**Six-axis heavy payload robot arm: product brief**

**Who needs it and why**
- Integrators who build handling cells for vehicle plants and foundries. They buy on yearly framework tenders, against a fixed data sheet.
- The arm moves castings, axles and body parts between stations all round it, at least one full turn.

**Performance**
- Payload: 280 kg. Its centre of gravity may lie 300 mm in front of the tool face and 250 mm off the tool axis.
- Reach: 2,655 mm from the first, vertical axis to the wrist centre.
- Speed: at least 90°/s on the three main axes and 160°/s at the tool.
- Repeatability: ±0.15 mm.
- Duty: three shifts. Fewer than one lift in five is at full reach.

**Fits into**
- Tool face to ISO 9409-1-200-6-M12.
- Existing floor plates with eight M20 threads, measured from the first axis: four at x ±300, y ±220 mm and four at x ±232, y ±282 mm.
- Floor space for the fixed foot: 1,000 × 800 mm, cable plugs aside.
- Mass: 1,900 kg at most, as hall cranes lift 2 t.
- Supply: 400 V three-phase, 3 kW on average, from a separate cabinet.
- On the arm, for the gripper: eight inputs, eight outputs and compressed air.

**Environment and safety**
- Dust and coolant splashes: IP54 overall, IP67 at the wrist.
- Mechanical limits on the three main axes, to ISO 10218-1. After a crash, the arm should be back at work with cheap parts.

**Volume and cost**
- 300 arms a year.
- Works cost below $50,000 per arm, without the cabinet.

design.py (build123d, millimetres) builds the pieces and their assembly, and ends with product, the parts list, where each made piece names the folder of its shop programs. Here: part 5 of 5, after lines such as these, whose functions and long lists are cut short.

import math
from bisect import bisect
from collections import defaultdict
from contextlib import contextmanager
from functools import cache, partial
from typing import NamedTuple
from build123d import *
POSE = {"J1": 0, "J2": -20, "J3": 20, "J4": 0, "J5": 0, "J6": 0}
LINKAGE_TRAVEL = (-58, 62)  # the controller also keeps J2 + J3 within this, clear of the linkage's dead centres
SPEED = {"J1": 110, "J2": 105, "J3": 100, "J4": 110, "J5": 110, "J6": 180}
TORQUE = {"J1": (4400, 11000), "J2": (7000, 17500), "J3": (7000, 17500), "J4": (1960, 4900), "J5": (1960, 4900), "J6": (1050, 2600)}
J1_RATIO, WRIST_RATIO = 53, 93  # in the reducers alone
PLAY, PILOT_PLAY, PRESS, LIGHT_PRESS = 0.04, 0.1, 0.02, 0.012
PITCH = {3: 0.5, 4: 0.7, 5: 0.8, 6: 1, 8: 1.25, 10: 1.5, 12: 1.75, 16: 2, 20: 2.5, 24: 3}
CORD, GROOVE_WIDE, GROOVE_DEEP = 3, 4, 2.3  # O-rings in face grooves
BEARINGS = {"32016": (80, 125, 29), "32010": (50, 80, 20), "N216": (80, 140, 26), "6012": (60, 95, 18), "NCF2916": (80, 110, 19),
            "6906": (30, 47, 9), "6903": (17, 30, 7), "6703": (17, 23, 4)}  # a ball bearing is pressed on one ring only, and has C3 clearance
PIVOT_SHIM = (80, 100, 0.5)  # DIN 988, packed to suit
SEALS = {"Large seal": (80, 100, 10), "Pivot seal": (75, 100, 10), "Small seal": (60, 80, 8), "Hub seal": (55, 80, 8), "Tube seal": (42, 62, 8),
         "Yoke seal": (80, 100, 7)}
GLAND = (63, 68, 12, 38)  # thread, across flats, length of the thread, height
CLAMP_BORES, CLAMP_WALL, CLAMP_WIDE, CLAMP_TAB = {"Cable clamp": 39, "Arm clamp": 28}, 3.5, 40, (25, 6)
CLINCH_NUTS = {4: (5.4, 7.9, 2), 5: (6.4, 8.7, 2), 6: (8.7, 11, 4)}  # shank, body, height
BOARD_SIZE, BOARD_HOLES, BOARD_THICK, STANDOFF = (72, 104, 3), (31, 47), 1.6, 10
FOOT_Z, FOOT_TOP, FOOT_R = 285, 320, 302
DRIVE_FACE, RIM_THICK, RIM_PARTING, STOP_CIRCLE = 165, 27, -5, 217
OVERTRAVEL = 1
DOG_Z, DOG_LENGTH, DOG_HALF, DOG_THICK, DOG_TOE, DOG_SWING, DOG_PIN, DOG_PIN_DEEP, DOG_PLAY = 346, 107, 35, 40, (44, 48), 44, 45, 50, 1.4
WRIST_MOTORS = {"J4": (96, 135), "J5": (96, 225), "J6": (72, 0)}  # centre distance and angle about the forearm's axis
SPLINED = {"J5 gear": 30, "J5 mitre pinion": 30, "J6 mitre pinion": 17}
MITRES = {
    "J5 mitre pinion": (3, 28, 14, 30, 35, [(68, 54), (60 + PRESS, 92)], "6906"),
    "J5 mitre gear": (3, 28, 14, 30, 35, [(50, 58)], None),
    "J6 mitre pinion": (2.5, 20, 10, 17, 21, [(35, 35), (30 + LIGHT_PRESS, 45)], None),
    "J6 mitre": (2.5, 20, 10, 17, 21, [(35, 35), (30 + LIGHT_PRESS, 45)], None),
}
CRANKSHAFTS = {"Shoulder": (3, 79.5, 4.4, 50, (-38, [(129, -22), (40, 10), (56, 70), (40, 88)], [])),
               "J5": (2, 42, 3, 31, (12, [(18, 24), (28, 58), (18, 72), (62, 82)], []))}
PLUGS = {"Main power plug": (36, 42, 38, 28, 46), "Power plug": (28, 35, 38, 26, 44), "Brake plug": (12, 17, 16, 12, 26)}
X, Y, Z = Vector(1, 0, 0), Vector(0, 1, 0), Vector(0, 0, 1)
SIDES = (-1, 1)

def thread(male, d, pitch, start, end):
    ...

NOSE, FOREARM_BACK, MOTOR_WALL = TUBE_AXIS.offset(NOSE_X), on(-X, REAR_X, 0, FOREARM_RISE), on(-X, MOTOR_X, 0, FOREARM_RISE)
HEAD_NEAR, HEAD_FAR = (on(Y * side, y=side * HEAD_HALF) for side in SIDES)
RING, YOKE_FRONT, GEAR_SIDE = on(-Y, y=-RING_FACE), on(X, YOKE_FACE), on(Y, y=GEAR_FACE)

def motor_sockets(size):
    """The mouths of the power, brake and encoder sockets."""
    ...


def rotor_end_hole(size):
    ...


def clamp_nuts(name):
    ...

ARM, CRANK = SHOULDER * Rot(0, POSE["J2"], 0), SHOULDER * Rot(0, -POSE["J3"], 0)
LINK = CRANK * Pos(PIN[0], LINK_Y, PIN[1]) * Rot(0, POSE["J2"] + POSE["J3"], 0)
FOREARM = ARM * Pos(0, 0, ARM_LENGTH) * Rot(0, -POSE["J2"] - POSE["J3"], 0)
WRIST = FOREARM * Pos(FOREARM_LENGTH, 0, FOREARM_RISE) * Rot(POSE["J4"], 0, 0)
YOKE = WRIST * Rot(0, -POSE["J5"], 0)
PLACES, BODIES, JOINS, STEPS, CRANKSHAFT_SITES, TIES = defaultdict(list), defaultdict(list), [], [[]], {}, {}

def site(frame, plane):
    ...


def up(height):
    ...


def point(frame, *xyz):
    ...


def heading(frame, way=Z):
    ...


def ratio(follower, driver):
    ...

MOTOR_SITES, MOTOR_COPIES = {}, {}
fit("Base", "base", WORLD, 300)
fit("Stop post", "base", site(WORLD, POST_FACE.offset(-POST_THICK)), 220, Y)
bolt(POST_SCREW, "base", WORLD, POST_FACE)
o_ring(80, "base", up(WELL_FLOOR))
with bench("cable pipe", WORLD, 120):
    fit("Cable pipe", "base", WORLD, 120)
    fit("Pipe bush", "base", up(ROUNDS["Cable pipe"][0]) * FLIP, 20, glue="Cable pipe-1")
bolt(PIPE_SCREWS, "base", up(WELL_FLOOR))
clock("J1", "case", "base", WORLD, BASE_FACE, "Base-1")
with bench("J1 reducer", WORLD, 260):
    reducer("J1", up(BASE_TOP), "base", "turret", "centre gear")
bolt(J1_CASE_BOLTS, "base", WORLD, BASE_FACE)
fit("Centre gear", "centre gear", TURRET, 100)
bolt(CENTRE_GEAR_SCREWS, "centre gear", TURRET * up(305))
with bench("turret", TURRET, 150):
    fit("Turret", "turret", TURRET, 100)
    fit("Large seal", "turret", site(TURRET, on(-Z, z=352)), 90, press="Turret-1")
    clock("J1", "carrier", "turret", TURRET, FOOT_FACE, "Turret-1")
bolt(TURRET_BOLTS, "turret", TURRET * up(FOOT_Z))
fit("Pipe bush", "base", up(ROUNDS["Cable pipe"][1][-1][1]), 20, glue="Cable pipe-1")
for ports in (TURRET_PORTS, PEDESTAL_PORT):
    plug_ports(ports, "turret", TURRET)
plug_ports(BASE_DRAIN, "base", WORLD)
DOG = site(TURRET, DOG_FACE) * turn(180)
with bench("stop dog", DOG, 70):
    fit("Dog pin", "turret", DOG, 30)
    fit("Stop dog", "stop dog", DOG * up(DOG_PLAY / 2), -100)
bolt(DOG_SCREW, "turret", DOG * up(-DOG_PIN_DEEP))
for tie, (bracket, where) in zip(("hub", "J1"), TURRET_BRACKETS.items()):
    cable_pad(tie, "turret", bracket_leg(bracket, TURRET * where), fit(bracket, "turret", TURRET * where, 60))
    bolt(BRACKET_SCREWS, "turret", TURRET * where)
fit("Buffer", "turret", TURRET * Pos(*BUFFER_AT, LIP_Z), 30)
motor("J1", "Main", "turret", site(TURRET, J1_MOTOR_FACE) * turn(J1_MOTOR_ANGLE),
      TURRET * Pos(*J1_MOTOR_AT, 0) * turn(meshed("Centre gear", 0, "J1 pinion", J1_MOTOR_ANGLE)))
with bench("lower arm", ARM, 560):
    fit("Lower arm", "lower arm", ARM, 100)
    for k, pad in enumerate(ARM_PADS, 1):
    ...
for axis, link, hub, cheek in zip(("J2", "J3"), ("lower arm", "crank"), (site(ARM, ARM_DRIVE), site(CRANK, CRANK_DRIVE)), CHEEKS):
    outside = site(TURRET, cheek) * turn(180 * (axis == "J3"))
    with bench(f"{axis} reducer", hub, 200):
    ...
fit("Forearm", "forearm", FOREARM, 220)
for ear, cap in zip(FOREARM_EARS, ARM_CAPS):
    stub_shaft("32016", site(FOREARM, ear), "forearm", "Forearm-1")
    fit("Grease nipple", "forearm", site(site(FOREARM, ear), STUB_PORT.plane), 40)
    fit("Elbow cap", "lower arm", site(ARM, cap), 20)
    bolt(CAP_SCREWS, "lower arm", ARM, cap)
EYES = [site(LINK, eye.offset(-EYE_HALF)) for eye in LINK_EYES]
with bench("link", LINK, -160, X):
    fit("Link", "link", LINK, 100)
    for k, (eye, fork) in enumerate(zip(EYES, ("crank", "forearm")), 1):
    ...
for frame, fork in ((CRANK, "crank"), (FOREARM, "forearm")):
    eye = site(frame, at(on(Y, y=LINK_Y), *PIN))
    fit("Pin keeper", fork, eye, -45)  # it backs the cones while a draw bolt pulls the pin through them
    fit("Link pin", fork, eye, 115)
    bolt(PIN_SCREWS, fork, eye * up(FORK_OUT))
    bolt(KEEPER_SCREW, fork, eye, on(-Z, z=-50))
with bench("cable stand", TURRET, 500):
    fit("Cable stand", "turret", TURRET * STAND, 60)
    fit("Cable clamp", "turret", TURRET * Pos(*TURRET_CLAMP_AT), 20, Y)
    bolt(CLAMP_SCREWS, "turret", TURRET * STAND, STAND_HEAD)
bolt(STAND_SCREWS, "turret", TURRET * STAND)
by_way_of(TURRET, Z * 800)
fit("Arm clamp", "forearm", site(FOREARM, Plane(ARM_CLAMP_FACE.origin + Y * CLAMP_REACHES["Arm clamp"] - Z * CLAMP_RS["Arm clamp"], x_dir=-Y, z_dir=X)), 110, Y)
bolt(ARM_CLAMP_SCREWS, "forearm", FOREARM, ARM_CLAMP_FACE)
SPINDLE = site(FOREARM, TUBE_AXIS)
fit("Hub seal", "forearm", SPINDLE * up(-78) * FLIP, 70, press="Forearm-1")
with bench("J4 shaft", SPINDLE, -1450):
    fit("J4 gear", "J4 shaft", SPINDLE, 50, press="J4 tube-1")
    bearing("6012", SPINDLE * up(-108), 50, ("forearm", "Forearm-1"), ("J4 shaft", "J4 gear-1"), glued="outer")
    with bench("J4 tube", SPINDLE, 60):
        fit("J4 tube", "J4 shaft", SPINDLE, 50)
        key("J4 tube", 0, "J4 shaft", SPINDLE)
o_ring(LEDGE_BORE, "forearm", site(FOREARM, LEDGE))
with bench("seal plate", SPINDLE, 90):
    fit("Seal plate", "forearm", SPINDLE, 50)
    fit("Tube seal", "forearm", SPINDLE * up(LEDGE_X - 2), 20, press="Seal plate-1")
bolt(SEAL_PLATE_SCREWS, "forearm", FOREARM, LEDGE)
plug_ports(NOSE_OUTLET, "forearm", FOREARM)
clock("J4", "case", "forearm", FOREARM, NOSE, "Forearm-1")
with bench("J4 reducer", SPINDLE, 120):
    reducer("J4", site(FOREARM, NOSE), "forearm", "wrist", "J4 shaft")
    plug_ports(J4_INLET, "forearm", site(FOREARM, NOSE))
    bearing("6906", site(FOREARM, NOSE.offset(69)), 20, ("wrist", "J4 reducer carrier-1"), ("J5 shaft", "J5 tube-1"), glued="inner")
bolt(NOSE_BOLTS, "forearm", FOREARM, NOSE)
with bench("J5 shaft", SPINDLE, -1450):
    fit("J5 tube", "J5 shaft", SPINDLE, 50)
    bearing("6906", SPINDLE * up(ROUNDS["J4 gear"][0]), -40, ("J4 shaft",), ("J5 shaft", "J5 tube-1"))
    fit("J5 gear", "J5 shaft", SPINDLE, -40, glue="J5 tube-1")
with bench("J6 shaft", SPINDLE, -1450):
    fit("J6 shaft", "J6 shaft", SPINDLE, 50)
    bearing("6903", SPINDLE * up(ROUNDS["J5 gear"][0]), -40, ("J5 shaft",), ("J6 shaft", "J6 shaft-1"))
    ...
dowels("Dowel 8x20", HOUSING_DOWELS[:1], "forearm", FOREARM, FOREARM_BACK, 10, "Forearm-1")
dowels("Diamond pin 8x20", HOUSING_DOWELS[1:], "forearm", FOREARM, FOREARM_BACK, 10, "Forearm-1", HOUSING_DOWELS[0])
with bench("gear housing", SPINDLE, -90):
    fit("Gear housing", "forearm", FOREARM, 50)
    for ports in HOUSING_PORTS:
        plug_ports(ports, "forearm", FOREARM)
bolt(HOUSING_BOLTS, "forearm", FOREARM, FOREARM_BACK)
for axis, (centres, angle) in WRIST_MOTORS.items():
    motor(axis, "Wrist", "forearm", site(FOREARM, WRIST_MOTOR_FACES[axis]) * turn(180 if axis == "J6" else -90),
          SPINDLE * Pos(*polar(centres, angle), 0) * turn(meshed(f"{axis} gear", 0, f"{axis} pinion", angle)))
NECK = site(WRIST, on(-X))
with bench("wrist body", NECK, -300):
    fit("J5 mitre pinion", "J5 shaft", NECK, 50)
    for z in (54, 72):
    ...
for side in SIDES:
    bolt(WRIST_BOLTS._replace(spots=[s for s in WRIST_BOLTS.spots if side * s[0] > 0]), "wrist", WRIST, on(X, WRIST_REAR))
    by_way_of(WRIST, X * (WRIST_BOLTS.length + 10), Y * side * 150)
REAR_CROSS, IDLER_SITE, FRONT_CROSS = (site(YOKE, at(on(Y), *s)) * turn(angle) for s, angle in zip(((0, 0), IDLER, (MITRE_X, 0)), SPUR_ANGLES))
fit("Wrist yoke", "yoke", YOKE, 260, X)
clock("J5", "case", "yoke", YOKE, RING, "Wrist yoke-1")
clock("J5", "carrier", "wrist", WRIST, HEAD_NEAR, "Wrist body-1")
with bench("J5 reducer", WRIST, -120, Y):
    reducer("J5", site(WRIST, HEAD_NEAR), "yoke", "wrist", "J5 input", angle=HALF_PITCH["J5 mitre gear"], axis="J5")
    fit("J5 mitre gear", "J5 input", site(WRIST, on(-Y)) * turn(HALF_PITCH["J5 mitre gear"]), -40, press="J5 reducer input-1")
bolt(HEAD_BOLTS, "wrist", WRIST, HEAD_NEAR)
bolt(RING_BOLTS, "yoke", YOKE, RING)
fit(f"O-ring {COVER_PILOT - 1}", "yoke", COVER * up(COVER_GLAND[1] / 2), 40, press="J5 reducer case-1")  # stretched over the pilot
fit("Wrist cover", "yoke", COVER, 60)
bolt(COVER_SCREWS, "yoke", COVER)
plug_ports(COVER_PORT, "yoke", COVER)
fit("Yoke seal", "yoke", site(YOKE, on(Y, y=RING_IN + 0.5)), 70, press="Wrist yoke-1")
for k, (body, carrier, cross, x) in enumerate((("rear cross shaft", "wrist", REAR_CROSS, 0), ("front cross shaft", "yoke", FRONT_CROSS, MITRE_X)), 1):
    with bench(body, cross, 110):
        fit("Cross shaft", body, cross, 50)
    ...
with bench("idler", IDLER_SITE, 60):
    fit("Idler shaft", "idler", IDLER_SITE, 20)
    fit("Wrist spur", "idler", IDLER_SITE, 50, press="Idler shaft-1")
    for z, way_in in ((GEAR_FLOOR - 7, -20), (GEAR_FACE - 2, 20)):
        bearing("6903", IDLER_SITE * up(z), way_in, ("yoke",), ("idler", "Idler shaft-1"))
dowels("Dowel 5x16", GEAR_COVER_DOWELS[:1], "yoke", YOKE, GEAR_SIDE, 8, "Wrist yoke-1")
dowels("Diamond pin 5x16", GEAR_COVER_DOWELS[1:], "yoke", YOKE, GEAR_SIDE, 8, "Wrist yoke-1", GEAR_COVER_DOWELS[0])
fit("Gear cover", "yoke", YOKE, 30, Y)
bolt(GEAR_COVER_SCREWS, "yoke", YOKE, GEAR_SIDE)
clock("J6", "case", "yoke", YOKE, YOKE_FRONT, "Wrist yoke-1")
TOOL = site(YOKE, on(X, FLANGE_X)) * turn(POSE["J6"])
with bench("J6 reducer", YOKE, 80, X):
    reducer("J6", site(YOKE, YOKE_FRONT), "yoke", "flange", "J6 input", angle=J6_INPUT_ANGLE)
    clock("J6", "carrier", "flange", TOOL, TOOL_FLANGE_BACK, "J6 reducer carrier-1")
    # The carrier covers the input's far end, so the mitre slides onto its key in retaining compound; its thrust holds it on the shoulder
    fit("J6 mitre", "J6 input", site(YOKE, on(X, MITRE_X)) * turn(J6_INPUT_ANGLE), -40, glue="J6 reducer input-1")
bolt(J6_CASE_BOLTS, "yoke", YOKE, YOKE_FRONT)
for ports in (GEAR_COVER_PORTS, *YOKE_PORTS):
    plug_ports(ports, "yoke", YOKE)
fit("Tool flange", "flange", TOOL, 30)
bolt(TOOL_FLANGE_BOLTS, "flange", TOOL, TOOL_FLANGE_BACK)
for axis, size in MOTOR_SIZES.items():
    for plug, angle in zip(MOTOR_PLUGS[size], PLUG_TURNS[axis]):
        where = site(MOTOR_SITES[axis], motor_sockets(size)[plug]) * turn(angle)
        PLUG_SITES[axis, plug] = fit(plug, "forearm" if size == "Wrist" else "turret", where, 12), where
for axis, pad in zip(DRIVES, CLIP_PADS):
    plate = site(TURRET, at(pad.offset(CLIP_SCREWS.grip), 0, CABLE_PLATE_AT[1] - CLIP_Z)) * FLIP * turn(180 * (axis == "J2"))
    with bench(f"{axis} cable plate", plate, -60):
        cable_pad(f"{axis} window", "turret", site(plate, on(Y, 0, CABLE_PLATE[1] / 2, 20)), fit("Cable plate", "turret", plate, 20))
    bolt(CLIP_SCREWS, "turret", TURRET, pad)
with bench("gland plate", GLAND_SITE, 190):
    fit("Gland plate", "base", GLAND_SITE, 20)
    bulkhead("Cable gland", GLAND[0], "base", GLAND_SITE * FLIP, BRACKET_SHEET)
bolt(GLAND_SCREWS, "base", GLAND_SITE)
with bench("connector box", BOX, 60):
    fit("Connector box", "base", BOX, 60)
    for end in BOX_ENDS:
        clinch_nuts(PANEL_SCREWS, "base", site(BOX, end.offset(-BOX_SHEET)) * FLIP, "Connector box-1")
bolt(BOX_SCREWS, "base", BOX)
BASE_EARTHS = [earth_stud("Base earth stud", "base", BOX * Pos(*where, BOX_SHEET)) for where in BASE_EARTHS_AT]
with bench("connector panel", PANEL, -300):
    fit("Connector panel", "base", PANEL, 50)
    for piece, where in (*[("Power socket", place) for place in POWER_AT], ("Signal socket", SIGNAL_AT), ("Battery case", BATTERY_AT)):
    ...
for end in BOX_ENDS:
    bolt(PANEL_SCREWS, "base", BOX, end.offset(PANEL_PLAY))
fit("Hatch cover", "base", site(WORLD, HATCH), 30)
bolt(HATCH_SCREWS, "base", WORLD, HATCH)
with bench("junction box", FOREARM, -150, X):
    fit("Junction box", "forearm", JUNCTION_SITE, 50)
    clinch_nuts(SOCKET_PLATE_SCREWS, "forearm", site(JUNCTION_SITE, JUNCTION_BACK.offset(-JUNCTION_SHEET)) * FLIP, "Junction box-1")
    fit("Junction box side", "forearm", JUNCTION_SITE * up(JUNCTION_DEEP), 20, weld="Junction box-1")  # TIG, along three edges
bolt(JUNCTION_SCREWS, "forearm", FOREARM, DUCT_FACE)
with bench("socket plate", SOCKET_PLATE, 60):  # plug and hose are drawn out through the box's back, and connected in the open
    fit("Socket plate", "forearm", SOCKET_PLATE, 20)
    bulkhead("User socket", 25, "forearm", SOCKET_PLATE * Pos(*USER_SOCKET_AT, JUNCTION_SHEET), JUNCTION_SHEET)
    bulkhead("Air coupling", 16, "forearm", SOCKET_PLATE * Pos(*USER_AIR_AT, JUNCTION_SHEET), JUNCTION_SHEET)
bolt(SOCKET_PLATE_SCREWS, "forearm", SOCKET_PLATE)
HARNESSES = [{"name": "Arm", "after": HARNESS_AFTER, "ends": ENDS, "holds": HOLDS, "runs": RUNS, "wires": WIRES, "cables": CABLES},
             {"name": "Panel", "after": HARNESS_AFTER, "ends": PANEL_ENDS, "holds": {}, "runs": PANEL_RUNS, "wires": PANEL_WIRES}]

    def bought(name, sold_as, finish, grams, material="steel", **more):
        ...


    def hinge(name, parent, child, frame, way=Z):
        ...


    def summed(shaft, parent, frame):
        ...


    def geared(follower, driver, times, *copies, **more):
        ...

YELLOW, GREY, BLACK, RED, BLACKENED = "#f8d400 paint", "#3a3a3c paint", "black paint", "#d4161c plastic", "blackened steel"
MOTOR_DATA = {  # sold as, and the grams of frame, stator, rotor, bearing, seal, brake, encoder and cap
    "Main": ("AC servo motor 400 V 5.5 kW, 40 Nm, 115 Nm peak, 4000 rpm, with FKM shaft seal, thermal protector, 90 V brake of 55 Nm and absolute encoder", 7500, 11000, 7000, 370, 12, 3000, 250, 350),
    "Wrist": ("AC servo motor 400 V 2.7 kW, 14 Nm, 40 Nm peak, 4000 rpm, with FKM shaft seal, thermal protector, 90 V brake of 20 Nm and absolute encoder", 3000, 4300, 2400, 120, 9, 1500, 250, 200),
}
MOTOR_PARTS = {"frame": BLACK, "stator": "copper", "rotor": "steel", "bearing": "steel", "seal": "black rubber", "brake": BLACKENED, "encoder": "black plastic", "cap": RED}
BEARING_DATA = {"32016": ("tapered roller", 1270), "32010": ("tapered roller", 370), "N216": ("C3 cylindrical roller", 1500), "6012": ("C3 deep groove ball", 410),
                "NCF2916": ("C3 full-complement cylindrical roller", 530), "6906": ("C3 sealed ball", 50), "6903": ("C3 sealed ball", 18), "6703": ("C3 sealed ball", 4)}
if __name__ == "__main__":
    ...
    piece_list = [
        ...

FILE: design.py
        *[bought(f"{size} motor {member}", sold_as, finish, mass, "rubber FKM" if member == "seal" else "steel", threads={
            "rotor": rotor_end_hole(size).threads(),
            "frame": [thread(True, PLUGS[plug][0], 1, mouth.origin, mouth.offset(-10).origin) for plug, mouth in motor_sockets(size).items() if plug in PLUGS],
        }.get(member, [])) for size, (sold_as, *masses) in MOTOR_DATA.items() for (member, finish), mass in zip(MOTOR_PARTS.items(), masses)],
        *[bought(name, f"ground mitre gear, module {m}, {teeth} teeth, bore {bore} {'splined' if name in SPLINED else 'keyed'}, hub {hub[-1][0]:.0f}, case hardened", "steel", mass)
          for (name, (m, teeth, _, bore, _, hub, _)), mass in zip(MITRES.items(), (1080, 460, 155, 150))],
        *[bought(f"Bearing {name} {ring}", "{} bearing {}, {} x {} x {}".format(kind, name, *BEARINGS[name]), "steel", round(mass * share))
          for name, (kind, mass) in BEARING_DATA.items() for ring, share in (("inner", 0.35), ("cage", 0.22), ("outer", 0.43))],
        *[bought(name, "lip seal DIN 3760 {} x {} x {} NBR".format(*size), "black rubber", mass, "rubber NBR") for (name, size), mass in zip(SEALS.items(), (50, 55, 30, 35, 22, 36))],
        bought("Pivot shim", "shim rings DIN 988 {} x {}, packed to {}".format(*PIVOT_SHIM), "steel", 11),
        bought("Pipe bush", "flanged rubber cable grommet 64 x 70 x 19", "black rubber", 20, "rubber NBR"),
        *[bought(name, f"rubber-lined steel cable clamp {bore + 1} x {CLAMP_WIDE} with two M6 nuts", "zinc steel", mass, threads=clamp_nuts(name).threads())
          for (name, bore), mass in zip(CLAMP_BORES.items(), (130, 105))],
        bought("Cable gland", "cable gland M63 x 1.5 for 34 to 45 mm, with O-ring, IP68", "nickel", 400, "brass", threads=[thread(True, GLAND[0], 1.5, (0, 0, 0), (0, 0, -GLAND[2]))]),
        bought("Grease nipple", "flush grease nipple DIN 3405 A M10", "zinc steel", 6, threads=[thread(True, 10, PITCH[10], (0, 0, 0), (0, 0, -7))]),
        bought("Circlip", "spiral retaining ring (circlip without lugs) for a bore of 80, 2.5 thick", BLACKENED, 22, "spring steel", flexible=True),
        bought("Key 5x5x16", "parallel key DIN 6885 A 5 x 5 x 16", "steel", 3), bought("Key 8x5x18", "parallel key DIN 6885-3 A 8 x 5 x 18", "steel", 5),
        bought("Main end washer", "shaft end washer 9 x 45 x 3", "steel", 36), bought("Wrist end washer", "shaft end washer 6.6 x 32 x 3", "steel", 18),
        bought("Buffer", "rubber buffer 52 x 14 with M10 stud", "black rubber", 70, "rubber NR", threads=[thread(True, 10, 1.5, (0, 0, 0), (0, 0, -12))]),
        *[bought(name, sold_as, "#26261e paint", mass, "aluminium", threads=[thread(False, PLUGS[name][0], 1, (0, 0, -9), (0, 0, 0))]) for name, sold_as, mass in (
            ("Main power plug", "angled circular power plug size 24, 7 poles of 46 A, two to a phase: 500 V 92 A, IP67", 190),
            ("Power plug", "angled circular power plug size 22, 4 poles, 500 V 46 A, IP67", 140), ("Brake plug", "angled circular plug M12, 2 poles, 250 V 4 A, IP67", 25))],
        bought("Power socket", "heavy-duty bulkhead socket 24 B, modular and coded, 4 poles 830 V 100 A, 4 poles 830 V 40 A, 4 poles 500 V 16 A and frame earth, IP65", "aluminium", 420, "aluminium"),
        bought("Signal socket", "heavy-duty bulkhead socket 24 B, 64 poles, 250 V 10 A, IP65", "aluminium", 360, "aluminium"),
        bought("Battery case", "panel battery case with four D cells, 6 V", "black plastic", 680, "ABS"),
        bought("User socket", "circular panel feed-through socket M23 for a 25 hole, 19 poles, 60 V 3 A, IP67 on both sides", "nickel", 60, "brass", threads=[thread(True, 25, 1.5, (0, 0, 0), (0, 0, -14))]),
        bought("Air coupling", "bulkhead push-in air coupling M16 for 8 mm hose", "nickel", 35, "brass", threads=[thread(True, 16, 1.5, (0, 0, 0), (0, 0, -14))]),
        *[bought(f"Lock nut M{d}", f"panel lock nut M{d} x 1.5", "nickel", mass, "brass", threads=[thread(False, d, 1.5, (0, 0, 0), (0, 0, 5))])
          for d, mass in ((16, 10), (25, 10), (GLAND[0], 48))],
        {"Screw plug": {"bought": "ISO4026 M10x10", "finish": BLACKENED}, "Standoff": {"bought": f"STANDOFF M3x{STANDOFF}"}},
        {f"Clinch nut M{size}": {"bought": f"CLINCH M{size}"} for size in CLINCH_NUTS},
        {"Base earth stud": {"bought": "ROD M6x30"}, "Arm earth stud": {"bought": "ROD M6x30"}, "Earth stud": {"bought": "STUD M6x16"}, "Earth nut": {"bought": "ISO4032 M6"}},
        bought("Lock washer", "serrated lock washer DIN 6798 A 6.4", "zinc steel", 0.4),
        {name: {"bought": name.replace("Screw", "ISO4762"), "finish": BLACKENED} for name in PLACES if name.startswith("Screw M")},
        {name: {"bought": name.replace("Dowel", "ISO2338")} for name in PLACES if name.startswith("Dowel")},
        *[bought(f"Diamond pin {d}x{length}", f"diamond dowel pin {d} x {length}, hardened and ground, shank p6, head {PLAY} under", "steel", mass)
          for d, length, mass in ((10, 36, 17), (8, 20, 6), (5, 16, 2))],
        {name: {"bought": name.replace("O-ring", "ORING") + f"x{CORD}"} for name in PLACES if name.startswith("O-ring")},
    ]
    elbow_ends = [end + side * OVERTRAVEL - POSE["J2"] - POSE["J3"] for side, end in zip(SIDES, LINKAGE_TRAVEL)]
    product = {
        "name": "Six-axis heavy-payload robot arm with parallel link",
        "yearly": 300,
        "pieces": {name: entry for pieces in piece_list for name, entry in pieces.items()},
        "bodies": BODIES,
        "joins": JOINS,
        "joints": [
            hinge("J1", "base", "turret", up(FOOT_Z)), hinge("J2", "turret", "lower arm", ARM * Pos(0, -DRIVE_FACE, 0), Y),
            hinge("J3", "turret", "crank", CRANK * Pos(0, DRIVE_FACE, 0), -Y), {**hinge("elbow", "lower arm", "forearm", FOREARM, -Y), "range": elbow_ends},
            hinge("link pin", "crank", "link", LINK, Y), hinge("J4", "forearm", "wrist", site(FOREARM, NOSE)),
            hinge("J5", "wrist", "yoke", WRIST, -Y), hinge("J6", "yoke", "flange", site(YOKE, YOKE_FRONT)),
            {**hinge("stop dog", "turret", "stop dog", DOG), "range": [-DOG_SWING, DOG_SWING], "holds_by": "load"},
            hinge("centre gear", "turret", "centre gear", up(FOOT_Z)),
            *[joint for axis, place in MOTOR_SITES.items() for joint in summed(f"{axis} rotor", "forearm" if axis in WRIST_MOTORS else "turret", place)],
            *[hinge(body, carrier, body, place) for body, (_, _, carrier, place, _, _) in CRANKSHAFT_SITES.items()],
            hinge("J4 shaft", "forearm", "J4 shaft", SPINDLE, -Z), hinge("J5 shaft", "wrist", "J5 shaft", NECK), *summed("J6 shaft", "wrist", NECK),
            hinge("J5 input", "wrist", "J5 input", site(WRIST, HEAD_NEAR)), hinge("J6 input", "yoke", "J6 input", site(YOKE, YOKE_FRONT)),
            hinge("front cross shaft", "yoke", "front cross shaft", FRONT_CROSS), hinge("idler", "yoke", "idler", IDLER_SITE),
            hinge("rear cross shaft", "yoke", "rear cross shaft", REAR_CROSS),
        ],

        "stops": [*[{"joint": "stop dog", "at": side * DOG_SWING, "between": ["Stop dog-1", "Turret-1"]} for side in SIDES],
                  *[{"joint": "elbow", "at": end, "between": [anvil, f"Linkage stop-{k}"]} for k, (end, anvil) in enumerate(zip(elbow_ends, ("Crank-1", "Forearm-1")), 1)]],
        "followers": [{"joint": "stop dog", "between": ["Stop dog-1", "Stop post-1"], "pushed": True}],
        "loops": [{"between": ["link", "forearm"], "at": point(EYES[1]), "axis": heading(EYES[1])}],
        "couples": [
            geared("centre gear", "J1", J1_RATIO, "J1 reducer input-1", "J1 reducer carrier-1", unit=True),
            geared("J1 rotor", "centre gear", ratio("J1 pinion", "Centre gear"), "J1 pinion-1", "Centre gear-1"),
            *[geared(body, axis, CRANKSHAFTS[size][3] * (1 if axis == "J5" else -1), crankshaft, case, unit=True)
              for body, (axis, size, _, _, crankshaft, case) in CRANKSHAFT_SITES.items()],
            *[geared(f"{axis} rotor", f"{axis} crankshaft 1", -CRANKSHAFTS["Shoulder"][2], f"Shoulder reducer input-{k}", *BODIES[f"{axis} crankshaft 1"], unit=True)
              for k, axis in enumerate(("J2", "J3"), 1)],
            geared("J4 shaft", "J4", WRIST_RATIO, "J4 reducer input-1", "J4 reducer carrier-1", unit=True),
            geared("J5 input", "J5 crankshaft 1", -CRANKSHAFTS["J5"][2], "J5 reducer input-1", "J5 reducer crankshaft-1", unit=True),
            geared("J5 shaft", "J5 input", -1, "J5 mitre pinion-1", "J5 mitre gear-1"),
            geared("J6 input", "J6", WRIST_RATIO, "J6 reducer input-1", "J6 reducer carrier-1", unit=True),
            geared("front cross shaft", "J6 input", -1, "J6 mitre-2", "J6 mitre-3"),
            geared("idler", "front cross shaft", -1, "Wrist spur-3", "Wrist spur-2"),
            geared("rear cross shaft", "idler", -1, "Wrist spur-1", "Wrist spur-3"),
            geared("J6 shaft", "rear cross shaft", -1, "J6 mitre pinion-1", "J6 mitre-1"),
            *[geared(f"{axis} rotor", f"{axis} shaft", ratio(f"{axis} pinion", f"{axis} gear"), f"{axis} pinion-1", f"{axis} gear-1") for axis in WRIST_MOTORS],
            *[geared(f"{axis} rotor with J4", "J4", -ratio(f"{axis} pinion", f"{axis} gear"), f"{axis} pinion-1", f"{axis} gear-1") for axis in ("J5", "J6")],
            geared("J6 shaft with J5", "J5", 1, "J6 mitre pinion-1", "J6 mitre-1"),
            geared("J6 rotor with J5", "J6 shaft with J5", ratio("J6 pinion", "J6 gear"), "J6 pinion-1", "J6 gear-1"),
        ],
        # The J6 motor turns with J4 as well as with J5
        "drives": [{"joint": axis, "by": MOTOR_COPIES[axis][1:3], "rated": rated, "peak": peak, "speed": SPEED[axis], "brake": True,
                    **{"J5": {"with": "J4"}, "J6": {"with": "J5"}}.get(axis, {})} for axis, (rated, peak) in TORQUE.items()],
        "tools": [{"on": "Tool flange-1", "at": point(TOOL), "payload_kg": 280}],
        "carries": [{"on": ["Tool flange-1"], "newtons": 2750}],
        "harnesses": HARNESSES,
        "order": STEPS[0],
        "show": [
            {"move": {"J1": -35, "J2": 50, "J3": -50, "J5": -60}, "seconds": 1.4},
            {"move": {"J2": 15, "J3": -15, "J5": -95}, "seconds": 0.9},
            {"move": {"J1": 60, "J4": 90, "J5": 45, "J6": 180}, "seconds": 1.6},
            {"move": {"J2": 45, "J3": -35}, "seconds": 0.8},
            {"move": {axis: 0 for axis in POSE}, "seconds": 1.5},
        ],
        "stands": False,
        "mounted": ["Base-1"],  # by the foundation's eight M20 bolts, in a fenced cell whose gate is in the stop circuit
        # Watts are the average. All open contacts lie in the connector box, which the gland and sealant on its seams close;
        # every plug outside it is IP67, so the junction box is only a guard, and drains through the duct
        "spec": {"grams": 1700000, "volts": 400, "watts": 3000, "ip": 54, "mates": [["Tool flange-1", "PCD 200"]]},
    }
